A builder of gantry machines that inspect and trim flat panels needs a brushless linear motor for its fast axis, and is tendering a three-year supply. Belts stretch and screws whip at the speeds it wants. The motor comes as two loose halves, one for the machine's bed and one for its carriage. The machine supplies the rails, position scale and end buffers. Its rails hold the moving half within 0.5 mm of true, sideways and in height.

The machines stand indoors in clean air at 15 to 25 °C. Liquid cooling is barred, but dry air at 1.4 bar is on hand through 6.4 mm bore tube. The amplifier needs three commutation signals and a winding temperature signal. Earthing follows IEC 61010-1. Long machines set several fixed halves end to end.

Fixed interfaces:
- Carriage face 114.1 mm above the bed; both halves 50.8 mm wide.
- Carriage: M6, two rows 32 mm apart, seven at 60 mm pitch; or M6 from either side, twelve at 30 mm pitch, 7 mm below the face.
- Bed: M6 from below at 90 mm pitch, first 45 mm off centre; or M6 from the side, 6.4 mm above the bed, at 120 mm pitch, first 90 mm off centre.

The maker is a motion-components firm with machining, sheet, moulding, casting, finishing and electronics shops, and the usual trade suppliers.

| Need | Target |
|---|---|
| Volume | 300 a year |
| Continuous force | 358 N |
| Peak force, 0.5 s | 2,195 N |
| No-load speed, 340 V DC bus | 7.4 m/s |
| 30 kg carriage, continuous force | 10 m/s² |
| Working stroke | at least 850 mm, plus buffer room |
| Fixed half, length | at most 1,500 mm |
| Moving half with fittings, less leads | at most 480 mm |
| Magnetic pull on rails | at most 100 N |
| Detent force, power off | at most 5 N |
| Total mass (two-person lift) | at most 40 kg |
| Jacketed lead length | at least 600 mm |
| Price | €4,500 |

**Design reasoning**

**What the axis asks of the motor**

Allowing 3 kg for the moving half, a 30 kg carriage needs 33 × 10 = 330 N, so 358 N covers it with a little left for friction. The harder demands are the low pull on the rails, the low detent force, and heat without liquid cooling.

**No iron core in the moving half**

| Choice | Option | Result |
|---|---|---|
| Magnetic layout | One magnet row, coils on an iron core | 0.7 T over 380 × 54 mm pulls the rails with about 4 kN, and the teeth cause detent. Rejected |
| | Two facing magnet rows, ironless coils between | No iron in the coils to attract. Chosen |
| Winding | Flat coils side by side, three to four poles, sides 15 mm wide and 24 mm apart | Winding factor 0.86 |
| | Overlapped full-pitch coils, sides 7.5 mm wide and 30 mm apart | Factor 0.97, so about a fifth less heat in the straight sides for the same force; longer end turns give some of it back. Chosen |
| Track | U milled from solid | 56% of the block becomes chips. Rejected on price |
| | Two plates screwed to a spacer | Three flat bars; one ground width sets the gap. Chosen |

The moving half, the forcer, is therefore a T: a bar under the carriage with a thin blade hanging in the slot.

**Winding for 340 V**

Poles are 30 mm apart. Eighteen identical coils at 20 mm pitch put their straight sides in one plane, in 10 mm lanes. Their end turns crank 4 mm left and right alternately to pass each other. That makes the blade wide at head and foot, but only 7.6 mm thick between the magnets.

Each coil has 48 turns, and six are in series per phase. With an estimated field of 0.89 T and magnets 54 mm high, the force constant is 1.5 × 6 × 2 × 48 × 0.89 × 0.054 × 0.97 = 40 N/A. The rated force takes 9 A crest and the peak 55 A. Back-EMF is 40 × 2/√3 = 46 V per m/s, so 340 V gives about 7.4 m/s, with no margin.

At the peak, the 0.77 mm² wire carries 51 A/mm² and warms by about 13 K a second. At standstill one phase can carry the full crest; at 120 °C it warms by 36 K a second, so half a second ends at 138 °C, within the wire's class 180.

**A slot that stays open**

The magnet gap is 9.9 mm, leaving 1.15 mm on each side of the blade. With 0.5 mm of rail error, 0.65 mm remains. The foot clears the spacer by 1.5 mm, or 1.0 mm at the lowest rail position. The foot is 19.6 mm wide and can't pass between the magnets, so the forcer enters from a track end.

Facing magnets attract with 0.89²/(4μ₀) × 30 × 54 mm² = 255 N a pole, or 11 kN over 45 poles. Each 8.7 mm plate bends about 0.05 mm at its top, which brings the 0.65 mm beside the blade down to 0.60 mm. The tolerances of magnets, glue and blade have yet to be summed against that. Half a magnet's flux, 13.5 mm at about 1 T, makes 1.6 T in that plate, which mild steel carries.

The plates pivot on the spacer's top edge. Each screw serves two poles, so it sees 510 × (58 − 12.7)/(12.7 − 6.4) = 3.7 kN. An M6 of class 10.9 at 8 N m clamps with about 6.7 kN. A spacer 10 mm high would raise the load to 6.8 kN and let the joint open, so it is 12.7 mm high.

**Track length**

The stroke and the 392 mm bar need 1,242 mm. I take 45 poles, 1,350 mm, which leaves 54 mm at each end for buffers. The count is odd, so tracks in a row keep their poles in turn when every second one is turned end for end. The bed holes are symmetric to allow it.

**Getting the heat out**

At 9 A and 2.9 Ω line to line, the copper makes 1.5 × 9² × 1.45 = 176 W cold, or about 245 W at 120 °C. Still air in the two gaps conducts only 0.03/0.00115 × 0.043 m² × 95 K = 106 W to the magnets. The rest must leave through the bar or in moving air.

A gallery in the bar therefore feeds 18 nozzles of 1 mm, one at each coil and on alternate sides, which open just over the gaps. I estimate 2.6 l/s; carrying off the other 139 W would warm that air by about 45 K. The barb's 3.5 mm bore (9.6 mm²) is smaller than the nozzles together (14.1 mm²), so it also limits the flow.

The gallery is milled from below and closed by the blade's head, which saves a deep drilling and a lid.

**Blade to bar**

The head is glued into a 24 mm slot with 0.2 mm of glue on each flank. Peak force shears that glue with 2,195/(2 × 382 × 16.4) = 0.18 MPa, or about 0.2 MPa allowing for the openings. A spigot on the head centres it in the gallery and keeps glue from the nozzles.

The force acts 56 mm below the carriage face, so the machine's rails must take 2,195 × 0.056 = 123 N m at the peak.

**Materials and processes at 300 a year**

| Piece | Material | Process and what it asks |
|---|---|---|
| Plates, spacer | Mild steel S235 | Sawn flat bar, milled, ground, nickel plated; holes square to the faces |
| Forcer bar | Aluminium 6061-T6 | Milled from five sides, hard anodised; pockets with round corners |
| Blade | Bakelite | Resin cast round the winding; parting on the middle plane, 1° draft, a slide for the flat top and nozzle pins |
| Coil skins | Phenolic laminate | Laser cut, 0.8 mm |
| Link and Hall boards | FR4 | Etched and drilled |
| Terminal pins | Copper | Bent wire, tinned |
| Cable clamp | Aluminium 6061-T6 | Milled, tumbled, hard anodised |

Bought parts are 90 NdFeB magnets, the coils, screws, dowels, thermistor, potting resin, earth lug and washer, air barb and leads.

**Signals and leads**

Three Hall latches stand 10 mm apart, which is 60 electrical degrees. Reversing the middle one gives signals 120 degrees apart. Their board sits in a groove of the blade's head, which places it relative to the coils. Three thermistor beads lie between coil sides, each between two phases, so every phase is watched at standstill.

Power and sensor leads leave the same end under one clamp. Power cores are wound round posts and soldered, and both bays are potted. A green core earths the bar through an M4 screw on a bare seat.

**Building and servicing it**

1. Press the dowels into the spacer. Bond the magnets to each plate in a comb fixture.
2. Screw on the back plate. Bring the front plate in with a closing press, with a packer between the magnet rows.
3. Stack coils, thermistor and skins, solder the link board and pins, and cast the blade.
4. Fit the Hall board and solder the leads. Bond the blade into the bar, fit earth lug and clamp, test, pot the bays and screw in the barb.
5. Slide the forcer in from a track end.

The forcer unbolts from the carriage as one unit. Its leads can't be replaced in the field.

**Check against the brief**

| Target | Verdict |
|---|---|
| 300 a year | Not shown: bar stock suits it, but one casting mould must yield six blades a week. Work out its cure time, or add a mould |
| 358 N continuous | To be tested; probably needs the air. If the thermistors trip at 120 °C, the barb needs a wider bore |
| 2,195 N peak | To be tested; 55 A if the amplifier commutates from the position scale, more if from the Hall signals |
| 7.4 m/s | To be tested; no margin on the field estimate. If short, 47 turns a coil add 2% |
| 10 m/s² with 30 kg | 358/33 = 10.8 before friction, which may take 28 N; depends on the force test |
| Stroke 850 mm | Met: 958 mm over the track |
| Fixed half 1,500 mm | Met: 1,350 mm |
| Moving half 480 mm | Met: 423 mm with the barb |
| Rail pull 100 N | Met: no iron in the blade. The bar's few steel screws and washer, even saturated, feel about 1.7 MA/m × 0.44 cm³ × 6.3 T/m = 5 N |
| Detent 5 N | To be tested; only small steel fasteners sit in the stray field. If over, make them stainless A4 |
| Mass 40 kg | Met: 34.6 kg |
| Leads 600 mm | Met: 712 mm jacketed |
| Interfaces | Met: 50.8 mm wide, 114.1 mm high, all bolt patterns provided |
| IEC 61010-1 earthing | M4 earth provided on the bar; the track earths through the bed. Bond to be tested |
| €4,500 | Not costed, which must be done before the tender; served by the three-bar track, one coil size and fixed leads |

These weak spots stay open:
- Bakelite and phenolic conduct heat poorly, and the laminate's temperature grade must be confirmed. If it is below 138 °C, the skins must be glass-epoxy.
- The winding's own field shifts the Hall edges, by an estimated 4 electrical degrees at rated current and about 23 at the peak. That costs 8% of the peak force, unless the amplifier commutates from the position scale; I must ask the buyer.
- Cooling air escapes into the open slot. The buyer must say whether it may blow there.
- Closing the track needs a press, still to be designed with its packer for 11 kN.

design.py (build123d, millimetres) builds the pieces and their assembly, and ends with product, the parts list, where each made piece names the folder of its shop programs. Its other words: bodies: what moves as one, the first standing still; joins: how the copies of a body hold; joints: a tree, each at 0 in the pose drawn; cables: drawn only; order: each copy with the way it comes from, and how far; show: about six seconds of the product at work; stands: false if it is held, hung or bolted down; mounted: what a wall, door or bench holds; hosted: borne by the machine named in part_of; part_of: the larger machine; in_place: wound, tied or threaded where it sits; yearly: how many are made in a year; spec: the ratings, loads, sizes and flows of such a product; drives: what moves each axis; tools: tool points with their payload.

FILE: design.py
"""Ironless U-channel brushless linear motor: a magnet track, and a forcer whose coil blade runs in its slot."""

import math
from functools import cache

from build123d import *


# Track. x runs across it, y along it from its middle, z up from its base.
WIDTH = 50.8
POLE_PITCH, POLES = 30, 45
TRACK_L, TRACK_H = POLES * POLE_PITCH, 86.6
PLATE_T, PLATE_EDGE = 8.7, 0.3
SPACER_W, SPACER_H = WIDTH - 2 * PLATE_T, 12.7
MAGNET_GAP = 9.9
MAGNET_BOND = 0.1  # glue line, set by glass beads in the glue
MAGNET_L, MAGNET_H, MAGNET_T, MAGNET_TOP, MAGNET_EDGE = 27, 54, (SPACER_W - MAGNET_GAP) / 2 - MAGNET_BOND, 85, 0.3
HOLE_LINE = 6.4
SCREW_PITCH, SCREWS, SCREW_L, SCREW_SEAT = 60, 23, 16, 3.7
SCREW_THREAD = 14
MOUNT_FIRST, MOUNT_PITCH, MOUNTS_A_HALF, MOUNT_SEAT = 90, 120, 5, 8
FOOT_PITCH, FEET = 90, 14  # M6 holes in the base
DOWEL_D, DOWEL_L, DOWEL_OUT, DOWEL_SPAN = 6, 12, 3.2, 1020
DOWEL_PRESS, DOWEL_SLIP, DOWEL_PILOT, DOWEL_SEAT, DOWEL_DRILLED = 5.97, 6.02, 5.8, 4, 5
DOWEL_SLOT_W, DOWEL_FLOAT = 6.06, 1  # the far dowel stands in a slot, which takes up the error of the span

# Holes for ISO metric screws: (major diameter, pitch, tap drill)
M3, M4, M6 = (3, 0.5, 2.5), (4, 0.7, 3.3), (6, 1, 5)
M6_CLEAR, M6_SEAT_D, M6_THREAD, M6_DRILLED = 6.6, 11, 9, 12
M4_CLEAR, M3_CLEAR, M3_SINK_D = 4.3, 3.4, 6.9
LEAD_IN, DRILL_POINT = 0.3, 140

# Forcer bar. Its y runs from the middle of the blade toward the cable end, its z up from its underside.
FORCER_L, RELIEF_L, BAR_H, BAR_GAP, BAR_EDGE = 382, 10, 24.9, 2.6, 0.4
BLADE_END = FORCER_L / 2
BAR_END = BLADE_END + RELIEF_L
FORCER_AT = -208
TOP_ROWS, TOP_PITCH, TOP_PAIRS = 32, 60, 7
SIDE_DROP, SIDE_PITCH, SIDE_HOLES = 7, 30, 12
JIG_D, JIG_DEPTH, JIG_ROWS, JIG_SPAN = 3, 3, 38, 200  # they locate the bar while the blade is bonded in
SLOT_W, SLOT_H, SLOT_END, POCKET_R = 24, 16.4, BLADE_END + 0.2, 3.2
GALLERY_W, GALLERY_TOP, GALLERY_FROM, GALLERY_R = 15, 22, -177, 5.2  # cooling air; its walls are also the pilot of the blade
INLET_THREAD, INLET_DRILLED = 8, 13
CABLE_D, GROOVE_D, CABLE_X, CLAMP_H = 6.2, 6, 15.3, 4.6
CLAMP_BITE = 0.4  # the clamp's grooves are so much shallower than half round, and squeeze the jackets by 10%
MOUTH_D, MOUTH_FLARE = 8, 0.7  # a ball of this size flares the mouths of the grooves in bar and clamp
JACKET_END = BLADE_END - 5  # the jackets run on past the clamp, and are anchored in the potting
CLAMP_SCREW_X, CLAMP_SCREW_L, CLAMP_THREAD, CLAMP_DRILLED = 6, 10, 7, 9
CLAMP_Y = BLADE_END + RELIEF_L / 2
HALL_Y, HALL_BAY_L, HALL_BAY_H, HALL_R = BAR_END - 34, 43, 7.8, 2.6
HALL_STEP_X, HALL_STEP_L, HALL_STEP_H = 20.2, 38, 13  # the bay's higher mouth, where its potting is poured
LEAD_BAY_X, LEAD_BAY_FROM, LEAD_BAY_TO, LEAD_BAY_H = -23.8, 84, 188, 9
EARTH_X, EARTH_Y, EARTH_SCREW_L, EARTH_THREAD, EARTH_DRILLED = -17.5, 90, 8, 8, 10.2  # M4, as IEC 61010-1 asks; the lug's seat is left bare

# Blade, in the bar's coordinates
BLADE_T, NECK_DROP, ACTIVE_H = 7.6, 3.2, 56
BLADE_DEPTH = 75
TOE_W, SHOULDER_H, BOND_LINE, DRAFT = 19.6, 3.2, 0.2, 1
HEAD_W, HEAD_CORNER, HEAD_EDGE = SLOT_W - 2 * BOND_LINE, POCKET_R - BOND_LINE, 0.4  # the head follows the slot round the cable end, where its glue line seals the gallery
COIL_Z = -NECK_DROP - ACTIVE_H / 2
SKIN_T, SKIN_L = 0.8, FORCER_L - 4
SPIGOT_H, SPIGOT_PLAY, SPIGOT_TO = 1.5, 0.1, 184  # it stands on the head's flat top, centres the blade in the gallery and keeps the glue from the nozzles
SPIGOT_FLOAT = 1.1  # room at the gallery's far end for the error of the blade's length
NOZZLE_D, NOZZLE_FEED_D, NOZZLE_CONE, NOZZLE_X = 1, 2, (4, 6), 4.5  # one over each coil, blowing down the gap beside the blade; together they pass 2.6 l/s at 1.4 bar

# Winding: 18 full-pitch coils, six in series in each phase, for 40 N/A and 2.9 ohm line to line at the leads.
# Each has eight layers of six turns of flat wire, 0.93 by 0.98 over its enamel: a pack of 7.44 by 5.88, in a section of 7.5 by 6 all the way round
COILS, COIL_PITCH, COIL_SIDE, COIL_T = 18, 2 * POLE_PITCH / 3, 7.5, BLADE_T - 2 * SKIN_T
COIL_H, STRAIGHT_H, FORMER_R, CRANK, CRANK_INSIDE_R = 84, 56.8, 1.5, 4, 1
CRANK_R = CRANK_INSIDE_R + COIL_T / 2
CRANK_ANGLE = math.degrees(math.acos(1 - CRANK / (2 * CRANK_R)))
WIRE, TAIL_SPAN, TAIL_TOP = (0.9, 0.85), 12, 14.7
LINK_L, LINK_W, LINK_T, LINK_Z, TAIL_HOLE, NOZZLE_PASS = 362, 20.4, 1.6, 12.8, 1.4, 5.6
PIN_D, PIN_R, PIN_HOLE, PIN_X, PIN_Z, PIN_TIP = 1.4, 2.5, 1.7, -8.7, 4.5, -16.8  # posts, which stand 5 out of the blade's head
PIN_FIRST, PIN_PITCH, PINS = 115, 10, 6

# Triple thermistor. Its beads lie in mid-blade, each between the sides of two coils: of phases B and C, C and A, and A and B
PTC_BEADS, PTC_BEAD_W, PTC_BEAD_L, PTC_BEAD_Z = 3, COIL_PITCH / 2 - COIL_SIDE, 6, -36
PTC_PAIR_D, PTC_PAIR_Z, PTC_PAIR_R = 1.2, 0.6, 3.6
PTC_LOOM_D, PTC_LOOM_X, PTC_LOOM_Z, PTC_LEAD_D, PTC_LEAD_TIP = 1.4, 9.3, 5.1, 0.6, 12.9

# Hall board. It lies flat in the bar, parts down, with its inner edge in a groove of the blade's head, which sets it in phase with the winding.
# Its x runs along the bar's y, and its y outward from the line of the latches
HALL_L, HALL_W, HALL_T, HALL_CORNER = 32, 16.6, 1, 1
HALL_EDGE_X, HALL_Z, HALL_PLAY = 7.8, 1.6, 0.1
# The latches read the 60 mT that rises from the magnets' tops; the winding's own field shifts their edges by 4 electrical degrees at the rated current.
# They stand on the borders between coil sides, so that each switches as a line-to-line EMF passes zero
LATCH_PITCH, LATCH_X, LATCH_Y = POLE_PITCH / 3, 11.5, 170
PULL_UP_OFF, CAPACITOR_OFF = -3.2, -5
HALL_PARTS = {0: (3.2, 3.2, 1.2), PULL_UP_OFF: (1.2, 2.2, 0.7), CAPACITOR_OFF: (1.2, 2.2, 0.9)}  # room of a latch, its pull-up and its capacitor, by their places beside it
PAD_PITCH, PAD_HOLE, CORE_PADS, CORE_PAD_FIRST, CORE_PAD_X, PTC_PAD_X = 2.54, 0.8, 7, -14.2, 22.9, 15.4

# Bought fittings
BARB_HEX, BARB_HEX_L, BARB_COLLAR_D, BARB_COLLAR_L, BARB_NECK_D, BARB_NECK_L, BARB_SHANK = 11, 5, 10.5, 2, 7, 2, 6
BARB_D, BARB_ROOT, BARB_BORE, BARB_TOOTH, BARB_TEETH = 7.5, 6.4, 3.5, 5.5, 4
BARB_STEM_Z = BARB_COLLAR_L + BARB_HEX_L + BARB_NECK_L
LUG_D, LUG_T, LUG_BARREL_D, LUG_BARREL_L, LUG_NECK = 8, 0.8, 3.2, 5, 7
WASHER_D, WASHER_T = 9, 0.5

# Leads
LEAD_L, LEAD_STUB, LEAD_R, LEAD_SPACING, STRIPPED_L, FAN_OUT = 762, 2, 20, 8, 50, 3
POWER_CORE_D, SIGNAL_CORE_D = 1.5, 0.8
POWER_BUNDLE_X, SENSOR_BUNDLE_Z, BUNDLE_SPREAD, PEEL_L = -20.6, 5.7, 1.2, 15
BARE_D, WRAP_X, WRAP_PITCH, WRAP_TURNS = 1.1, -15.8, 1.2, 2  # the stripped end of a power core is wound round its post, and soldered

# Cores of the two leads and their colours, in the order of the terminal pins and of the Hall board's pads
TERMINALS = {"A": "black", "B": "red", "C": "white", "A star": "brown", "B star": "blue", "C star": "yellow"}
SENSOR_CORES = {"GND": "black", "PTC1": "red", "PTC2": "white", "+5V": "red", "HB": "white", "HA": "blue", "HC": "orange"}  # the PTC's pair is striped black


def row(count, pitch):
    """Evenly spaced places, centred on zero."""
    return [(k - (count - 1) / 2) * pitch for k in range(count)]


MAGNET_YS = row(POLES, POLE_PITCH)
SCREW_YS = row(SCREWS, SCREW_PITCH)
MOUNT_YS = sorted(way * (MOUNT_FIRST + k * MOUNT_PITCH) for way in (-1, 1) for k in range(MOUNTS_A_HALF))
FOOT_YS = row(FEET, FOOT_PITCH)
DOWEL_YS = row(2, DOWEL_SPAN)
TOP_PLACES = [(x, y) for x in row(2, TOP_ROWS) for y in row(TOP_PAIRS, TOP_PITCH)]
JIG_PLACES = [(x, y) for x in row(2, JIG_ROWS) for y in row(2, JIG_SPAN)]
SIDE_YS, SIDE_Z = row(SIDE_HOLES, SIDE_PITCH), BAR_H - SIDE_DROP
GROOVE_XS = row(2, 2 * CABLE_X)
MOUTH_Y = BAR_END + math.sqrt((MOUTH_D / 2) ** 2 - (GROOVE_D / 2 + MOUTH_FLARE) ** 2)
COIL_YS = row(COILS, COIL_PITCH)
TAILS = [[(CRANK * (-1) ** k, y + end) for end in row(2, TAIL_SPAN)] for k, y in enumerate(COIL_YS)]
NOZZLES = [(-NOZZLE_X * (-1) ** k, y) for k, y in enumerate(COIL_YS)]
PIN_YS = [PIN_FIRST + k * PIN_PITCH for k in range(PINS)]
PTC_YS = row(PTC_BEADS, COIL_PITCH)
LATCH_XS = [LATCH_Y - HALL_Y + x for x in row(3, LATCH_PITCH)]
CORE_PAD_PLACES = [(CORE_PAD_FIRST + k * PAD_PITCH, CORE_PAD_X - LATCH_X) for k in range(CORE_PADS)]
PTC_PAD_PLACES = [(x, PTC_PAD_X - LATCH_X) for x, _ in CORE_PAD_PLACES[1:3]]
PTC_LEAD_YS = [HALL_Y + x for x, _ in PTC_PAD_PLACES]
HALL_OUTLINE = (-HALL_L / 2, HALL_L / 2, HALL_EDGE_X - LATCH_X, HALL_EDGE_X + HALL_W - LATCH_X)
HALL_BACK_Z = HALL_Z + HALL_T

# Places of the forcer's pieces on the bar
COIL_PLACES = [Location((0, y, COIL_Z), (0, 0, 180 * (k % 2))) for k, y in enumerate(COIL_YS)]
SKIN_PLACES = [Plane((way * COIL_T / 2, 0, COIL_Z), (0, 1, 0), (way, 0, 0)).location for way in (1, -1)]
LINK_PLACE = Location((0, 0, LINK_Z))
PIN_PLACES = [Location((PIN_X, y, PIN_Z)) for y in PIN_YS]
HALL_PLACE = Plane((LATCH_X, HALL_Y, HALL_BACK_Z), (0, 1, 0), (0, 0, -1)).location
LUG_PLACE = Location((EARTH_X, EARTH_Y, LEAD_BAY_H))
WASHER_PLACE, EARTH_SCREW_PLACE = (Plane((EARTH_X, EARTH_Y, LEAD_BAY_H - drop), z_dir=(0, 0, -1)).location for drop in (LUG_T, LUG_T + WASHER_T))

ABOVE, BELOW = (Align.CENTER, Align.CENTER, Align.MIN), (Align.CENTER, Align.CENTER, Align.MAX)
UP, DOWN, RIGHT, LEFT, AHEAD, BACK = (0, 0, 1), (0, 0, -1), (1, 0, 0), (-1, 0, 0), (0, 1, 0), (0, -1, 0)


def facing(way, point):
    """A place on a face that looks that way."""
    return Plane(point, z_dir=way).location


def point_height(d):
    return d / 2 / math.tan(math.radians(DRILL_POINT / 2))


def hole(*steps, lead_in=LEAD_IN, pointed=False):
    """The room of a stepped hole below z = 0; each step is (diameter, depth)."""
    mouth, (last, bottom) = steps[0][0] / 2, steps[-1]
    corners, top = [(0, 0), (mouth + lead_in, 0)] if lead_in else [(0, 0)], lead_in
    for d, depth in steps:
        corners += [(d / 2, -top), (d / 2, -depth)]
        top = depth
    with BuildPart() as room:
        with BuildSketch(Plane.XZ):
            Polygon(*corners, (0, -bottom - pointed * point_height(last)), align=None)
        revolve(axis=Axis.Z)
    return room.part


def tapped(size, thread, drilled, lead_in=LEAD_IN):
    return hole((size[0], thread), (size[2], drilled), lead_in=lead_in, pointed=True)


def window(x0, x1, y0, y1, radius):
    """A rectangle with round corners between these edges."""
    with BuildSketch() as outline:
        with Locations(((x0 + x1) / 2, (y0 + y1) / 2)):
            RectangleRounded(abs(x1 - x0), abs(y1 - y0), radius)
    return outline.sketch


def side_plate(way):
    """Back iron whose inner face lies on x = 0, with its outer face toward way."""
    outer = way * PLATE_T
    with BuildPart() as plate:
        with Locations((outer / 2, 0, 0)):
            Box(PLATE_T, TRACK_L, TRACK_H, align=ABOVE)
        inner_face, *_, outer_face = plate.faces().sort_by(Axis((0, 0, 0), (way, 0, 0)))
        chamfer([*outer_face.edges(), *inner_face.edges().sort_by(Axis.Z)[1:]], PLATE_EDGE)
        with Locations([facing((way, 0, 0), (outer, y, HOLE_LINE)) for y in SCREW_YS]):
            add(hole((M6_SEAT_D, SCREW_SEAT), (M6_CLEAR, PLATE_T), lead_in=0), mode=Mode.SUBTRACT)
        with Locations([facing((way, 0, 0), (outer, y, HOLE_LINE)) for y in MOUNT_YS]):
            add(hole((M6_SEAT_D, MOUNT_SEAT), (M6_CLEAR, PLATE_T), lead_in=0), mode=Mode.SUBTRACT)
        near, far = (Plane((0, y, HOLE_LINE), AHEAD, (-way, 0, 0)) for y in DOWEL_YS)
        with Locations(near.location, far.location):
            add(hole((DOWEL_SLIP, DOWEL_SEAT), (DOWEL_PILOT, DOWEL_DRILLED), pointed=True), mode=Mode.SUBTRACT)
        with BuildSketch(far):
            SlotCenterToCenter(DOWEL_FLOAT, DOWEL_SLOT_W)
        extrude(amount=-DOWEL_SEAT, mode=Mode.SUBTRACT)
        with BuildSketch(far):
            SlotCenterToCenter(DOWEL_FLOAT, DOWEL_SLOT_W + 2 * LEAD_IN)
        extrude(amount=-LEAD_IN, taper=45, mode=Mode.SUBTRACT)
    return plate.part


def make_front_plate():
    return side_plate(-1)


def make_back_plate():
    return side_plate(1)


def make_spacer():
    with BuildPart() as spacer:
        Box(SPACER_W, TRACK_L, SPACER_H, align=ABOVE)
        for way in (-1, 1):
            with Locations([facing((way, 0, 0), (way * SPACER_W / 2, y, HOLE_LINE)) for y in SCREW_YS]):
                add(hole((M6[0], SCREW_THREAD), (M6[2], SPACER_W / 2)), mode=Mode.SUBTRACT)
            with Locations([facing((way, 0, 0), (way * SPACER_W / 2, y, HOLE_LINE)) for y in DOWEL_YS]):
                add(hole((DOWEL_PRESS, SPACER_W / 2)), mode=Mode.SUBTRACT)
        with Locations([facing(RIGHT, (0, y, HOLE_LINE)) for y in MOUNT_YS]):
            Hole(M6_CLEAR / 2, SPACER_W)
        with Locations([facing(DOWN, (0, y, 0)) for y in FOOT_YS]):
            add(hole((M6[0], M6_THREAD), (M6[2], SPACER_H)), mode=Mode.SUBTRACT)
    return spacer.part


def make_magnet():
    """Magnetised through its thickness: north toward +x."""
    with BuildPart() as magnet:
        Box(MAGNET_T, MAGNET_L, MAGNET_H, align=BELOW)
        chamfer(magnet.edges(), MAGNET_EDGE)
    return magnet.part


# Pockets in the bar's underside, as (x0, x1, y0, y1, depth); an edge that is open runs on past the metal
SLOT = (-SLOT_W / 2, SLOT_W / 2, -BLADE_END - RELIEF_L, SLOT_END, SLOT_H)
GALLERY = (-GALLERY_W / 2, GALLERY_W / 2, GALLERY_FROM, SLOT_END, GALLERY_TOP)
LEAD_BAY = (LEAD_BAY_X, -SLOT_W / 2 + 2 * POCKET_R, LEAD_BAY_FROM, LEAD_BAY_TO, LEAD_BAY_H)
# Pockets in its back side, as (length, height, x of the floor)
HALL_STEP, HALL_BAY = (HALL_STEP_L, HALL_STEP_H, HALL_STEP_X), (HALL_BAY_L, HALL_BAY_H, SLOT_W / 2 - 0.5)


def bar_blank():
    with BuildPart() as blank:
        with Locations((0, RELIEF_L / 2, 0)):
            Box(WIDTH, FORCER_L + RELIEF_L, BAR_H, align=ABOVE)
        chamfer(blank.edges(), BAR_EDGE)
    return blank.part


def jacket_way(x):
    """The channel in which a lead runs from the clamp into its bay."""
    with BuildPart() as room:
        with BuildSketch(Plane.XZ.offset(-BLADE_END)):
            with Locations((x, 0)):
                SlotCenterToCenter(2 * CLAMP_H, GROOVE_D, rotation=90)
        extrude(amount=BLADE_END - JACKET_END)
    return room.part


def lead_bay():
    with BuildPart() as room:
        extrude(window(*LEAD_BAY[:4], POCKET_R), LEAD_BAY_H)
        add(jacket_way(-CABLE_X))
    return room.part


def hall_bay():
    with BuildPart() as room:
        for length, height, floor in (HALL_STEP, HALL_BAY):
            extrude(Plane.YZ.offset(floor) * window(HALL_Y - length / 2, HALL_Y + length / 2, -height, height, HALL_R), WIDTH)
        add(jacket_way(CABLE_X))
    return room.part


def make_forcer_bar():
    with BuildPart() as bar:
        add(bar_blank())

        # Slot for the blade's head, and the ways of the leads
        extrude(window(*SLOT[:4], POCKET_R), SLOT_H, mode=Mode.SUBTRACT)
        with BuildSketch(Plane.XZ.offset(BLADE_END)):
            Trapezoid(SLOT_W + 2 * LEAD_IN, LEAD_IN, 45, align=(Align.CENTER, Align.MIN))
        extrude(amount=-BLADE_END - JACKET_END, mode=Mode.SUBTRACT)
        add([lead_bay(), hall_bay()], mode=Mode.SUBTRACT)
        with Locations((0, CLAMP_Y, 0)):
            Box(WIDTH, RELIEF_L, CLAMP_H, align=ABOVE, mode=Mode.SUBTRACT)
        with Locations([facing(AHEAD, (x, BAR_END, CLAMP_H)) for x in GROOVE_XS]):
            Cylinder(GROOVE_D / 2, RELIEF_L, align=BELOW, mode=Mode.SUBTRACT)
        with Locations([(x, MOUTH_Y, CLAMP_H) for x in GROOVE_XS]):
            Sphere(MOUTH_D / 2, mode=Mode.SUBTRACT)

        # Cooling air: gallery and inlet
        extrude(window(*GALLERY[:4], GALLERY_R), GALLERY_TOP, mode=Mode.SUBTRACT)
        with Locations(facing(AHEAD, (0, BAR_END, SIDE_Z))):
            add(tapped(M6, INLET_THREAD, INLET_DRILLED), mode=Mode.SUBTRACT)

        # Holes for the host's carriage: ISO M6, 9 deep
        with Locations([(x, y, BAR_H) for x, y in TOP_PLACES]):
            add(tapped(M6, M6_THREAD, M6_DRILLED), mode=Mode.SUBTRACT)
        with Locations([facing((way, 0, 0), (way * WIDTH / 2, y, SIDE_Z)) for way in (-1, 1) for y in SIDE_YS]):
            add(tapped(M6, M6_THREAD, M6_DRILLED), mode=Mode.SUBTRACT)
        with Locations([(x, y, BAR_H) for x, y in JIG_PLACES]):
            add(hole((JIG_D, JIG_DEPTH), pointed=True), mode=Mode.SUBTRACT)

        # Holes for the cable clamp and the earth lug
        with Locations([facing(DOWN, (x, CLAMP_Y, CLAMP_H)) for x in row(2, 2 * CLAMP_SCREW_X)]):
            add(tapped(M3, CLAMP_THREAD, CLAMP_DRILLED), mode=Mode.SUBTRACT)
        with Locations(facing(DOWN, (EARTH_X, EARTH_Y, LEAD_BAY_H))):
            add(tapped(M4, EARTH_THREAD, EARTH_DRILLED), mode=Mode.SUBTRACT)
    return bar.part


def make_cable_clamp():
    with BuildPart() as clamp:
        Box(WIDTH, RELIEF_L, CLAMP_H, align=ABOVE)
        with Locations([facing(AHEAD, (x, 0, CLAMP_H + CLAMP_BITE)) for x in GROOVE_XS]):
            Cylinder(GROOVE_D / 2, RELIEF_L, mode=Mode.SUBTRACT)
        with Locations([(x, MOUTH_Y - CLAMP_Y, CLAMP_H + CLAMP_BITE) for x in GROOVE_XS]):
            Sphere(MOUTH_D / 2, mode=Mode.SUBTRACT)
        with Locations([facing(DOWN, (x, 0, 0)) for x in row(2, 2 * CLAMP_SCREW_X)]):
            CounterSinkHole(M3_CLEAR / 2, M3_SINK_D / 2, counter_sink_angle=90)
    return clamp.part


@cache
def make_coil():
    """Its straight sides lie about x = 0. Two bends of full section crank each end turn toward +x, to pass those of its neighbours."""
    with BuildPart() as coil:
        with BuildSketch(Plane.YZ):
            RectangleRounded(POLE_PITCH + COIL_SIDE, COIL_H, FORMER_R + COIL_SIDE)
            RectangleRounded(POLE_PITCH - COIL_SIDE, COIL_H - 2 * COIL_SIDE, FORMER_R, mode=Mode.SUBTRACT)
        extrude(amount=HEAD_W / 2, both=True)
        with BuildSketch(Plane.XZ):
            with BuildLine():
                side = Line((0, 0), (0, STRAIGHT_H / 2))
                bend_out = JernArc(side @ 1, side % 1, CRANK_R, -CRANK_ANGLE)
                bend_back = JernArc(bend_out @ 1, bend_out % 1, CRANK_R, CRANK_ANGLE)
                Line(bend_back @ 1, (CRANK, COIL_H))
            trace(line_width=COIL_T)
            mirror(about=Plane.XZ)
        extrude(amount=POLE_PITCH, both=True, mode=Mode.INTERSECT)
        with Locations([(CRANK, y, COIL_H / 2) for y in row(2, TAIL_SPAN)]):
            Box(*WIRE, TAIL_TOP - COIL_Z - COIL_H / 2, align=ABOVE)
    return coil.part


def make_glass_skin():
    with BuildPart() as skin:
        Box(SKIN_L, ACTIVE_H, SKIN_T, align=ABOVE)
    return skin.part


def link_laminate():
    with BuildPart() as board:
        Box(LINK_W, LINK_L, LINK_T, align=ABOVE)
        with Locations(NOZZLES):
            Hole(NOZZLE_PASS / 2)
    return board.part


def make_link_board():
    with BuildPart() as board:
        add(link_laminate())
        with Locations([tail for pair in TAILS for tail in pair]):
            Hole(TAIL_HOLE / 2)
        with Locations([(PIN_X, y) for y in PIN_YS]):
            Hole(PIN_HOLE / 2)
    return board.part


def make_terminal_pin():
    with BuildPart() as pin:
        with BuildLine(Plane.XZ):
            FilletPolyline((0, TAIL_TOP - PIN_Z), (0, 0), (PIN_TIP - PIN_X, 0), radius=PIN_R)
        with BuildSketch(Plane.XY.offset(TAIL_TOP - PIN_Z)):
            Circle(PIN_D / 2)
        sweep()
    return pin.part


def make_thermistor():
    """In the bar's coordinates: three beads in series. The pair of each rises between the coil sides, passes under an end turn and joins the loom."""
    with BuildPart() as ptc:
        with Locations(facing(AHEAD, (PTC_LOOM_X, PTC_YS[0] - PTC_LOOM_D, PTC_LOOM_Z))):
            Cylinder(PTC_LOOM_D / 2, PTC_LEAD_YS[-1] - PTC_YS[0] + 2 * PTC_LOOM_D, align=ABOVE)
        with Locations([facing(RIGHT, (PTC_LOOM_X, y, PTC_LOOM_Z)) for y in PTC_LEAD_YS]):
            Cylinder(PTC_LEAD_D / 2, PTC_LEAD_TIP - PTC_LOOM_X, align=ABOVE)
        for y in PTC_YS:
            with BuildLine(Plane.XZ.offset(-y)):
                FilletPolyline((0, PTC_BEAD_Z), (0, PTC_PAIR_Z), (PTC_LOOM_X, PTC_PAIR_Z), (PTC_LOOM_X, PTC_LOOM_Z), radius=PTC_PAIR_R)
            with BuildSketch(Plane((0, y, PTC_BEAD_Z))):
                Circle(PTC_PAIR_D / 2)
            sweep()
        with Locations([(0, y, PTC_BEAD_Z) for y in PTC_YS]):
            Box(PTC_BEAD_W, PTC_BEAD_W, PTC_BEAD_L)
    return ptc.part


def hall_seat():
    """The room in the blade's head for the Hall board: a groove for its edge, and a step for its latches."""
    floor, roof = HALL_Z - HALL_PLAY, HALL_BACK_Z + HALL_PLAY
    with BuildPart() as room:
        with BuildSketch(Plane.XZ.offset(-HALL_Y)):
            Polygon((TOE_W / 2, 0), (SLOT_W / 2, 0), (SLOT_W / 2, roof), (HALL_EDGE_X, roof), (HALL_EDGE_X, floor), (TOE_W / 2, floor), align=None)
        extrude(amount=HALL_L / 2 + HALL_PLAY, both=True)
    return room.part


def blade_outside():
    """The I-section, drafted from its middle plane, with a flat top that seats on the roof of the bar's slot."""
    slope, neck, toe, head = math.tan(math.radians(DRAFT)), BLADE_T / 2, TOE_W / 2, HEAD_W / 2
    low = -NECK_DROP - ACTIVE_H
    half = [(head - HEAD_EDGE, SLOT_H), (head, SLOT_H - HEAD_EDGE), (head, 0), (toe, 0), (neck, -NECK_DROP), (neck, low), (toe, low - SHOULDER_H), (toe, -BLADE_DEPTH + toe * slope)]
    spigot = GALLERY_W / 2 - SPIGOT_PLAY
    with BuildPart() as blade:
        with BuildSketch(Plane.XZ):
            Polygon((0, -BLADE_DEPTH), *reversed(half), *[(-x, z) for x, z in half], align=None)
        extrude(amount=BLADE_END, both=True)
        with BuildSketch():
            with BuildLine():
                flank = Polyline((0, -BLADE_END), (head, -BLADE_END + head * slope), (head, BLADE_END - HEAD_CORNER))
                corner = RadiusArc(flank @ 1, (toe, BLADE_END - toe * slope), -HEAD_CORNER)
                Line(corner @ 1, (0, BLADE_END))
                mirror(about=Plane.YZ)
            make_face()
        extrude(amount=BLADE_DEPTH, both=True, mode=Mode.INTERSECT)
        extrude(Plane.XY.offset(SLOT_H) * window(-spigot, spigot, GALLERY_FROM + SPIGOT_FLOAT, SPIGOT_TO, GALLERY_R - SPIGOT_PLAY), SPIGOT_H)
        chamfer(blade.faces().sort_by(Axis.Z)[-1].edges(), LEAD_IN)
        add(hall_seat(), mode=Mode.SUBTRACT)
    return blade.part


def nozzles():
    """The rooms of the core pins, which pass between the end turns and come out of the haunches just over the air gaps."""
    (low, high), top = NOZZLE_CONE, SLOT_H + SPIGOT_H
    with BuildPart() as room:
        with BuildSketch(Plane.XZ):
            Polygon((0, -NECK_DROP), (NOZZLE_D / 2, -NECK_DROP), (NOZZLE_D / 2, low), (NOZZLE_FEED_D / 2, high), (NOZZLE_FEED_D / 2, top), (0, top), align=None)
        revolve(axis=Axis.Z)
    return [Location(place) * room.part for place in NOZZLES]


def potted():
    """All that stands in the mould; solder has filled the link board's plated holes."""
    coil, skin, pin = make_coil(), make_glass_skin(), make_terminal_pin()
    return [*(place * coil for place in COIL_PLACES), *(place * skin for place in SKIN_PLACES), LINK_PLACE * link_laminate(), *(place * pin for place in PIN_PLACES), make_thermistor()]


def make_blade():
    with BuildPart() as blade:
        add(blade_outside())
        add(nozzles(), mode=Mode.SUBTRACT)
        add(potted(), mode=Mode.SUBTRACT)
    return blade.part


def hall_laminate():
    with BuildPart() as board:
        extrude(window(*HALL_OUTLINE, HALL_CORNER), HALL_T)
    return board.part


def make_hall_board():
    with BuildPart() as board:
        add(hall_laminate())
        with Locations(CORE_PAD_PLACES + PTC_PAD_PLACES):
            Hole(PAD_HOLE / 2)
    return board.part


def potting(rooms, jacket_x, embedded):
    """Resin that fills a bay flush with the bar, from the blade's head to the clamp. It flows round the cores, whose room isn't drawn"""
    with BuildPart() as resin:
        add(rooms)
        add(bar_blank(), mode=Mode.INTERSECT)
        add(blade_outside(), mode=Mode.SUBTRACT)
        with Locations(facing(AHEAD, (jacket_x, JACKET_END, CLAMP_H))):
            Cylinder(CABLE_D / 2, BAR_END - JACKET_END, align=ABOVE, mode=Mode.SUBTRACT)
        add(embedded, mode=Mode.SUBTRACT)
    return resin.part


def make_lead_potting():
    pin = make_terminal_pin()
    with BuildPart() as earth:
        add([LUG_PLACE * make_earth_lug(), WASHER_PLACE * make_earth_washer(), EARTH_SCREW_PLACE * make_earth_screw()])
        with Locations(LUG_PLACE):
            Cylinder(M4_CLEAR / 2, LUG_T + WASHER_T, align=BELOW)
    return potting(lead_bay(), -CABLE_X, [*(place * pin for place in PIN_PLACES), earth.part])


def make_hall_potting():
    with BuildPart() as fitted:
        add(hall_laminate())
        for offset, size in HALL_PARTS.items():
            with Locations([(x + offset, 0, HALL_T) for x in LATCH_XS]):
                Box(*size, align=ABOVE)
    return potting([hall_bay(), hall_seat()], CABLE_X, [HALL_PLACE * fitted.part, make_thermistor()])


def make_air_barb():
    with BuildPart() as barb:
        Cylinder(BARB_COLLAR_D / 2, BARB_COLLAR_L, align=ABOVE)
        with BuildSketch(Plane.XY.offset(BARB_COLLAR_L)):
            RegularPolygon(BARB_HEX / 2, 6, major_radius=False)
        extrude(amount=BARB_HEX_L)
        Cylinder(M6[0] / 2, BARB_SHANK, align=BELOW)
        Cylinder(BARB_NECK_D / 2, BARB_STEM_Z, align=ABOVE)
        with Locations([(0, 0, BARB_STEM_Z + k * BARB_TOOTH) for k in range(BARB_TEETH)]):
            Cone(BARB_D / 2, BARB_ROOT / 2, BARB_TOOTH, align=ABOVE)
        Hole(BARB_BORE / 2)
    return barb.part


def make_earth_lug():
    with BuildPart() as lug:
        with BuildSketch():
            Circle(LUG_D / 2)
            Rectangle(LUG_BARREL_D / 2, LUG_NECK + LUG_BARREL_L, align=(Align.CENTER, Align.MIN))
            Circle(M4_CLEAR / 2, mode=Mode.SUBTRACT)
        extrude(amount=-LUG_T)
        with Locations(facing(AHEAD, (0, LUG_NECK, -LUG_BARREL_D / 2 - LUG_T / 4))):
            Cylinder(LUG_BARREL_D / 2, LUG_BARREL_L, align=ABOVE)
            Cylinder(POWER_CORE_D / 2, LUG_BARREL_L, align=ABOVE, mode=Mode.SUBTRACT)
    return lug.part


def make_earth_washer():
    """DIN 137 M4, pressed flat."""
    with BuildPart() as washer:
        Cylinder(WASHER_D / 2, WASHER_T, align=ABOVE)
        Hole(M4_CLEAR / 2)
    return washer.part


def socket_screw(d, length, head, key, socket):
    """head: its outline as (radius, z), from the shank outward and up."""
    top = head[-1][1]
    with BuildPart() as screw:
        with BuildSketch(Plane.XZ):
            Polygon((0, -length), (0.4 * d, -length), (d / 2, 0.1 * d - length), *head, (0, top), align=None)
        revolve(axis=Axis.Z)
        with BuildSketch(Plane.XY.offset(top)):
            RegularPolygon(key / 2, 6, major_radius=False)
        extrude(amount=-socket, mode=Mode.SUBTRACT)
    return screw.part


def make_track_screw():
    """ISO 7380 M6."""
    head_d, head_h, rim, crown, key, socket = 10.5, 3.3, 0.5, 5, 4, 2.1
    with BuildPart() as screw:
        with BuildSketch(Plane.XZ):
            with BuildLine():
                Polyline((crown / 2, head_h), (0, head_h), (0, -SCREW_L), (M6[2] / 2, -SCREW_L), (M6[0] / 2, M6[1] / 2 - SCREW_L), (M6[0] / 2, 0), (head_d / 2, 0), (head_d / 2, rim))
                RadiusArc((crown / 2, head_h), (head_d / 2, rim), M6[0])
            make_face()
        revolve(axis=Axis.Z)
        with BuildSketch(Plane.XY.offset(head_h)):
            RegularPolygon(key / 2, 6, major_radius=False)
        extrude(amount=-socket, mode=Mode.SUBTRACT)
    return screw.part


def make_clamp_screw():
    """ISO 10642 M3."""
    return socket_screw(M3[0], CLAMP_SCREW_L, [(1.5, -1.86), (3.36, 0)], 2, 1.1)


def make_earth_screw():
    """ISO 4762 M4."""
    return socket_screw(M4[0], EARTH_SCREW_L, [(2, 0), (3.5, 0), (3.5, 4)], 3, 2.2)


def make_dowel():
    with BuildPart() as dowel:
        Cylinder(DOWEL_D / 2, DOWEL_L, align=ABOVE)
        chamfer(dowel.edges().filter_by(GeomType.CIRCLE), DOWEL_D / 10)
    return dowel.part

FORCER_Z = TRACK_H + BAR_GAP
FORCER = Location((0, FORCER_AT, FORCER_Z))
MAGNET_X = (MAGNET_GAP + MAGNET_T) / 2

if __name__ == "__main__":
    magnet, track_screw, dowel, coil, skin, pin = make_magnet(), make_track_screw(), make_dowel(), make_coil(), make_glass_skin(), make_terminal_pin()
    clamp_screw = make_clamp_screw()
    assembly = Compound(children=[
        Location() * make_spacer(),  # Spacer-1
        Location((-SPACER_W / 2, 0, 0)) * make_front_plate(),  # Front plate-1
        Location((SPACER_W / 2, 0, 0)) * make_back_plate(),  # Back plate-1
        *[facing((way, 0, 0), (way * (SPACER_W / 2 + DOWEL_OUT - DOWEL_L), y, HOLE_LINE)) * dowel for way in (-1, 1) for y in DOWEL_YS],  # Dowel
        *[Location((way * MAGNET_X, y, MAGNET_TOP), (0, 0, 180 * (k % 2))) * magnet for way in (-1, 1) for k, y in enumerate(MAGNET_YS)],  # Magnet
        *[facing((way, 0, 0), (way * (WIDTH / 2 - SCREW_SEAT), y, HOLE_LINE)) * track_screw for way in (-1, 1) for y in SCREW_YS],  # Track screw
        FORCER * make_forcer_bar(),  # Forcer bar-1
        FORCER * make_blade(),  # Blade-1
        *[FORCER * place * coil for place in COIL_PLACES],  # Coil
        *[FORCER * place * skin for place in SKIN_PLACES],  # Glass skin
        FORCER * LINK_PLACE * make_link_board(),  # Link board-1
        *[FORCER * place * pin for place in PIN_PLACES],  # Terminal pin
        FORCER * make_thermistor(),  # Thermistor-1
        FORCER * HALL_PLACE * make_hall_board(),  # Hall board-1
        FORCER * LUG_PLACE * make_earth_lug(),  # Earth lug-1
        FORCER * WASHER_PLACE * make_earth_washer(),  # Earth washer-1
        FORCER * EARTH_SCREW_PLACE * make_earth_screw(),  # Earth screw-1
        FORCER * make_lead_potting(),  # Lead potting-1
        FORCER * make_hall_potting(),  # Hall potting-1
        FORCER * Location((0, CLAMP_Y, 0)) * make_cable_clamp(),  # Cable clamp-1
        *[FORCER * facing(DOWN, (x, CLAMP_Y, (M3_SINK_D - 2.24 * M3[0]) / 2)) * clamp_screw for x in row(2, 2 * CLAMP_SCREW_X)],  # Clamp screw
        FORCER * Plane((0, BAR_END, SIDE_Z), RIGHT, AHEAD).location * make_air_barb(),  # Air barb-1
    ])


def copies(name, first, last):
    return [f"{name}-{k}" for k in range(first, last + 1)]


def on_forcer(x, y, z, way):
    return ["forcer", [x, FORCER_AT + y, FORCER_Z + z], way]


def cable(d, colour, *through):
    return {"d": d, "finish": f"{colour} plastic", "through": list(through)}


def in_jacket(k, d):
    """Across and up from the jacket's middle to core k of seven, which lie six round one."""
    return (d * math.cos(math.radians(60 * k)), d * math.sin(math.radians(60 * k))) if k < 6 else (0, 0)


def flying_lead(x, outer, colours, d):
    """From the clamp over the back plate, down beside it and along the bed, to where its cores part. The outer lead runs round the other."""
    turn_y, down_x = BAR_END + LEAD_STUB + LEAD_R + outer * LEAD_SPACING, CABLE_X + 2 * LEAD_R
    bed_z = CABLE_D + (1 - outer) * LEAD_SPACING - FORCER_Z
    used = turn_y - BAR_END + down_x - x + CLAMP_H - bed_z + (1.5 * math.pi - 5) * LEAD_R
    end_y = turn_y - LEAD_R - round(LEAD_L - STRIPPED_L - used)
    jacket = cable(CABLE_D, "black",
                   on_forcer(x, JACKET_END, CLAMP_H, AHEAD), on_forcer(x, turn_y - LEAD_R, CLAMP_H, AHEAD), on_forcer(x + LEAD_R, turn_y, CLAMP_H, RIGHT),
                   *[on_forcer(down_x - LEAD_R, turn_y, CLAMP_H, RIGHT)] * outer, on_forcer(down_x, turn_y, CLAMP_H - LEAD_R, DOWN),
                   on_forcer(down_x, turn_y, bed_z + LEAD_R, DOWN), on_forcer(down_x, turn_y - LEAD_R, bed_z, BACK), on_forcer(down_x, end_y, bed_z, BACK))
    ends = [cable(d, colour, on_forcer(down_x + u, end_y, bed_z + v, BACK), on_forcer(down_x + FAN_OUT * u, end_y - STRIPPED_L, bed_z + FAN_OUT * v, BACK))
            for colour, (u, v) in zip(colours, (in_jacket(k, d) for k in range(7)))]
    return [jacket, *ends]


def power_core(colour, k, end):
    """Core k of the power lead: from its jacket into the bundle outside the posts, along the bay, and across to its end."""
    u, v = in_jacket(k, POWER_CORE_D)
    bundle = [on_forcer(POWER_BUNDLE_X + BUNDLE_SPREAD * u, y, PIN_Z + BUNDLE_SPREAD * v, BACK) for y in (JACKET_END - PEEL_L, end[1] + PEEL_L)]
    passed = sum(y > end[1] for y in PIN_YS)
    return cable(POWER_CORE_D, colour, on_forcer(u - CABLE_X, JACKET_END, CLAMP_H + v, BACK), *bundle[:passed], on_forcer(*end, BACK))


def wrap(y):
    """The bare end of a core, wound round its post."""
    radius, angles = (PIN_D + BARE_D) / 2, [k * math.pi / 2 for k in range(4 * WRAP_TURNS + 1)]
    rise = WRAP_PITCH / (2 * math.pi)
    return {"d": BARE_D, "finish": "tin", "through": [
        on_forcer(WRAP_X + rise * a, y - radius * math.sin(a), PIN_Z + radius * math.cos(a), (rise / radius, -math.cos(a), -math.sin(a))) for a in angles]}


def power_cores():
    """Six to the posts, the inmost cores to the nearest, and the green one to the earth lug."""
    windings = [power_core(colour, k, (WRAP_X, y, PIN_Z + (PIN_D + BARE_D) / 2)) for colour, k, y in zip(TERMINALS.values(), (4, 2, 6, 5, 1, 0), PIN_YS)]
    earth = power_core("green", 3, (EARTH_X, EARTH_Y + LUG_NECK + LUG_BARREL_L, LEAD_BAY_H - LUG_BARREL_D / 2 - LUG_T / 4))
    return [*windings, *(wrap(y) for y in PIN_YS), earth]


def sensor_core(colour, k, y):
    """Core k of the sensor lead: along the back of the Hall board, outward, and down through its pad."""
    u, v = in_jacket(k, SIGNAL_CORE_D)
    x, z = CABLE_X + BUNDLE_SPREAD * u, SENSOR_BUNDLE_Z + BUNDLE_SPREAD * v
    down_x = CORE_PAD_X - (z - HALL_BACK_Z)
    return cable(SIGNAL_CORE_D, colour, on_forcer(CABLE_X + u, JACKET_END, CLAMP_H + v, BACK), on_forcer(x, JACKET_END - PEEL_L / 2, z, BACK),
                 on_forcer(x, y + down_x - x, z, BACK), on_forcer(down_x, y, z, RIGHT), on_forcer(CORE_PAD_X, y, HALL_BACK_Z, DOWN))


def sensor_cores():
    """The lead's seven, the outmost to the nearest pad, and the ends of the thermistor's own leads."""
    cores = [sensor_core(colour, k, HALL_Y + x) for colour, k, (x, _) in zip(SENSOR_CORES.values(), (3, 4, 2, 6, 5, 1, 0), CORE_PAD_PLACES)]
    return [*cores, *(cable(PTC_LEAD_D, "grey", on_forcer(PTC_LEAD_TIP, y, PTC_LOOM_Z, RIGHT), on_forcer(PTC_PAD_X, y, HALL_BACK_Z, DOWN)) for y in PTC_LEAD_YS)]


FRONT_MAGNETS, BACK_MAGNETS = copies("Magnet", 1, POLES), copies("Magnet", POLES + 1, 2 * POLES)
ALL_COILS, ALL_PINS = copies("Coil", 1, COILS), copies("Terminal pin", 1, PINS)
POTTED = [*ALL_COILS, "Glass skin-1", "Glass skin-2", "Link board-1", *ALL_PINS, "Thermistor-1"]
POTTINGS = ["Lead potting-1", "Hall potting-1"]
NEAR_END, FAR_END = BLADE_END - TRACK_L / 2 - FORCER_AT, TRACK_L / 2 - BAR_END - FORCER_AT
CONTINUOUS_N, PEAK_N = 358, 2195
POLE_PULL_N = 370  # facing magnets pull with 250; half as much again for closing the track

product = {
    "name": "Brushless linear motor",
    "yearly": 300,
    "part_of": "gantry axis",
    "pieces": {
        "Spacer": {"folder": "spacer", "material": "mild steel S235", "finish": "#e8e8e8 nickel"},
        "Front plate": {"folder": "front_plate", "material": "mild steel S235", "finish": "#e8e8e8 nickel"},
        "Back plate": {"folder": "back_plate", "material": "mild steel S235", "finish": "#e8e8e8 nickel"},
        "Dowel": {"bought": f"ISO2338 {DOWEL_D}x{DOWEL_L}"},
        "Magnet": {"bought": f"NdFeB block magnet N42SH {MAGNET_H} x {MAGNET_L} x {MAGNET_T:.2f}, epoxy coated", "material": "NdFeB", "finish": "#2b2b2d paint", "grams": 127},
        "Track screw": {"bought": f"ISO7380 M6x{SCREW_L} 10.9", "finish": "zinc steel"},  # zinc flake; at 8 N m they hold the plates against the magnets' pull
        "Forcer bar": {"folder": "forcer_bar", "material": "aluminium 6061-T6", "finish": "#58585a anodised aluminium"},
        "Blade": {"folder": "blade", "material": "bakelite", "finish": "black plastic"},
        # No stock part: a motor maker usually winds, cranks and heat sets its own coils. This shop has no winder, and orders them to these sizes
        "Coil": {"bought": "self-bonded air coil, 48 turns of 0.85 x 0.9 mm enamelled copper wire, class 180", "material": "copper", "finish": "copper", "grams": 70},
        "Glass skin": {"folder": "glass_skin", "material": "phenolic laminate", "finish": "black plastic"},
        "Link board": {"folder": "link_board", "material": "FR4", "finish": "green"},
        "Terminal pin": {"folder": "terminal_pin", "material": "copper", "finish": "tin"},
        "Thermistor": {"bought": "triple PTC thermistor 120 C, DIN 44082, three 2.5 mm beads in series, PTFE leads, insulated for 2.5 kV", "material": "ceramic", "finish": "blue plastic", "grams": 2},
        "Hall board": {"folder": "hall_board", "material": "FR4", "finish": "black"},
        "Earth lug": {"bought": "ring cable lug M4, 1 mm2, DIN 46234", "material": "copper", "finish": "tin", "grams": 0.7},
        "Earth washer": {"bought": "DIN137 M4"},
        "Earth screw": {"bought": f"ISO4762 M4x{EARTH_SCREW_L}"},
        "Lead potting": {"bought": "potting epoxy resin, 150 C, UL 94 V-0", "material": "resin", "finish": "black plastic", "grams": 16},
        "Hall potting": {"bought": "potting epoxy resin, 150 C, UL 94 V-0", "material": "resin", "finish": "black plastic", "grams": 8},
        "Cable clamp": {"folder": "cable_clamp", "material": "aluminium 6061-T6", "finish": "#58585a anodised aluminium"},
        "Clamp screw": {"bought": f"ISO10642 M3x{CLAMP_SCREW_L}"},
        "Air barb": {"bought": "hose barb M6 for 6.4 mm tube", "material": "brass", "finish": "brass", "grams": 13, "threads": [{"male": True, "d": M6[0], "pitch": M6[1], "from": [0, 0, 0], "to": [0, 0, -BARB_SHANK]}]},
    },
    "bodies": {
        "track": ["Spacer-1"],
        "forcer": ["Forcer bar-1", "Blade-1", *POTTED, "Hall board-1", "Earth lug-1", "Earth washer-1", "Earth screw-1", *POTTINGS, "Cable clamp-1", "Clamp screw-1", "Clamp screw-2", "Air barb-1"],
    },
    # The glues are epoxies for 150 C. The earth screw has its spring washer, the track screws have thread locker, and the air barb has thread sealant.
    # The clamp screws earth the clamp through its bare countersinks and the bar's bare threads.
    "joins": [
        *[[name, "Spacer-1", "press"] for name in copies("Dowel", 1, 4)],
        *[[name, "Front plate-1", "glue"] for name in FRONT_MAGNETS],
        *[[name, "Back plate-1", "glue"] for name in BACK_MAGNETS],
        *[[name, skin_name, "glue"] for name in ALL_COILS for skin_name in copies("Glass skin", 1, 2)],
        *[[name, "Link board-1", "solder"] for name in ALL_COILS + ALL_PINS],
        *[["Thermistor-1", name, "glue"] for name, y in zip(ALL_COILS, COIL_YS) if abs(y) <= POLE_PITCH],
        *[["Blade-1", name, "overmould"] for name in POTTED],
        ["Blade-1", "Forcer bar-1", "glue"],
        ["Hall board-1", "Blade-1", "glue"],
        *[[name, "Forcer bar-1", "glue"] for name in POTTINGS],
    ],
    # The host's rails guide the forcer, and its bumpers end the travel. The forcer goes in at either end and either way round;
    # tracks butt in a row, every second one turned end for end, which keeps the poles in turn.
    "joints": [{"name": "travel", "type": "slide", "on": "track", "moves": "forcer", "at": [0, FORCER_AT, FORCER_Z + COIL_Z], "axis": AHEAD, "range": [NEAR_END, FAR_END], "hosted": True}],
    "drives": [{"joint": "travel", "by": ["Magnet-16", "Coil-9"], "rated": CONTINUOUS_N, "peak": PEAK_N, "speed": 7400, "brake": False}],
    "tools": [{"on": "Forcer bar-1", "at": [0, FORCER_AT, FORCER_Z + BAR_H], "payload_kg": 30}],
    # The host's amplifier, with its fuse and current limit, and its cable chain, encoder, guards and stop button aren't part of the motor.
    # Motor rail: the amplifier's three phases from a bus of 340 V DC at most, crests of 9.2 A continuous and 56 A at the peak, by the power lead (7 cores of 0.75 mm2, FEP)
    #   to the terminal pins and the link board. Brown, blue and yellow are joined outside as the star point; green earths the bar. The stop button cuts this rail.
    # Sensor rail: 5 V, 20 mA from the amplifier, by the sensor lead (7 cores of 0.14 mm2) to the Hall board. Its three latches go to the amplifier's
    #   commutation inputs, and the thermistor's pair to its over-temperature input. There is no brake and no fan.
    # The track carries no wires; it is earthed by the bed that it is bolted to.
    "cables": [
        *flying_lead(-CABLE_X, True, [*TERMINALS.values(), "green"], POWER_CORE_D),
        *flying_lead(CABLE_X, False, SENSOR_CORES.values(), SIGNAL_CORE_D),
        *power_cores(),
        *sensor_cores(),
    ],
    "order": [
        {"put": ["Spacer-1"]},
        {"put": copies("Dowel", 1, 2), "from": LEFT, "travel": 15},
        {"put": copies("Dowel", 3, 4), "from": RIGHT, "travel": 15},
        {"group": "back wall", "steps": [{"put": ["Back plate-1"]}, {"put": BACK_MAGNETS, "from": LEFT, "travel": 20}]},  # a comb fixture holds pitch and height until the glue has set
        {"put": ["@back wall"], "from": RIGHT, "travel": 30},
        {"put": copies("Track screw", SCREWS + 1, 2 * SCREWS), "from": RIGHT, "travel": 25},
        {"group": "front wall", "steps": [{"put": ["Front plate-1"]}, {"put": FRONT_MAGNETS, "from": RIGHT, "travel": 20}]},
        {"put": ["@front wall"], "from": LEFT, "travel": 30},  # in a closing press, on rods through the mounting holes; a packer between the magnet rows bears their 11 kN until the screws are tight
        {"put": copies("Track screw", 1, SCREWS), "from": LEFT, "travel": 25},
        {"group": "winding", "steps": [
            {"put": ["Glass skin-2"]},
            {"put": ALL_COILS[1::2], "from": RIGHT, "travel": 20},
            {"put": ALL_COILS[::2], "from": RIGHT, "travel": 20},
            {"put": ["Thermistor-1"], "from": RIGHT, "travel": 20},
            {"put": ["Glass skin-1"], "from": RIGHT, "travel": 20},
            {"put": ["Link board-1"], "from": UP, "travel": 10},
            {"put": ALL_PINS, "path": [[0, 0, -2.5], [-20, 0, 0]]},
            {"put": ["Blade-1"], "from": UP, "travel": 100},  # the resin is run round the winding in its mould
            {"put": ["Hall board-1"], "from": RIGHT, "travel": 15}]},  # both leads are soldered on now, while posts and pads stand free
        {"group": "forcer", "steps": [
            {"put": ["Forcer bar-1"]},
            # The glue seals the gallery all round: it is spread on the head's flanks and cable end, where the slot wipes it away from the gallery,
            # and thinly on the land of the top at the free end. The jig sets the cable end flush with the clamp's step, which is wiped clean.
            {"put": ["@winding"], "from": DOWN, "travel": 20},
            {"put": ["Earth lug-1"], "from": DOWN, "travel": 85},
            {"put": ["Earth washer-1"], "from": DOWN, "travel": 85},
            {"put": ["Earth screw-1"], "from": DOWN, "travel": 95},
            {"put": ["Cable clamp-1"], "from": DOWN, "travel": 80},
            {"put": copies("Clamp screw", 1, 2), "from": DOWN, "travel": 85},
            {"put": POTTINGS, "in_place": "poured"},
            {"put": ["Air barb-1"], "from": AHEAD, "travel": 15}]},
        {"put": ["@forcer"], "from": AHEAD, "travel": 1100},
    ],
    "show": [
        {"move": {"travel": FAR_END - 10}, "seconds": 1.2},
        {"move": {"travel": NEAR_END + 10}, "seconds": 1.4},
        *[{"move": {"travel": stop}, "seconds": 0.6} for stop in (-30, 210, 450)],
        {"move": {"travel": 0}, "seconds": 1.2},
    ],
    "stands": False,
    "mounted": ["Spacer-1"],
    "spec": {
        "size": [TRACK_L, WIDTH, FORCER_Z + BAR_H],
        "grams": 34600,
        "volts": 340,
        "mates": [["Forcer bar-1", "M6"], ["Spacer-1", "M6"]],
        "loads": [
            {"on": "Blade-1", "newtons": PEAK_N, "way": AHEAD, "at": [0, FORCER_AT, FORCER_Z + COIL_Z]},
            {"on": "Magnet-16", "newtons": POLE_PULL_N, "way": RIGHT},
            {"on": "Magnet-61", "newtons": POLE_PULL_N, "way": LEFT}],
        # The bore is that of one of the 18 nozzles, which blow side by side
        "flows": [{"of": "air", "bar": 1.4, "bore": NOZZLE_D, "in": [0, FORCER_AT + BAR_END + BARB_STEM_Z + BARB_TEETH * BARB_TOOTH - 1, FORCER_Z + SIDE_Z],
                   "out": [NOZZLES[0][0], FORCER_AT + NOZZLES[0][1], FORCER_Z - NECK_DROP + 1]}],
    },
}
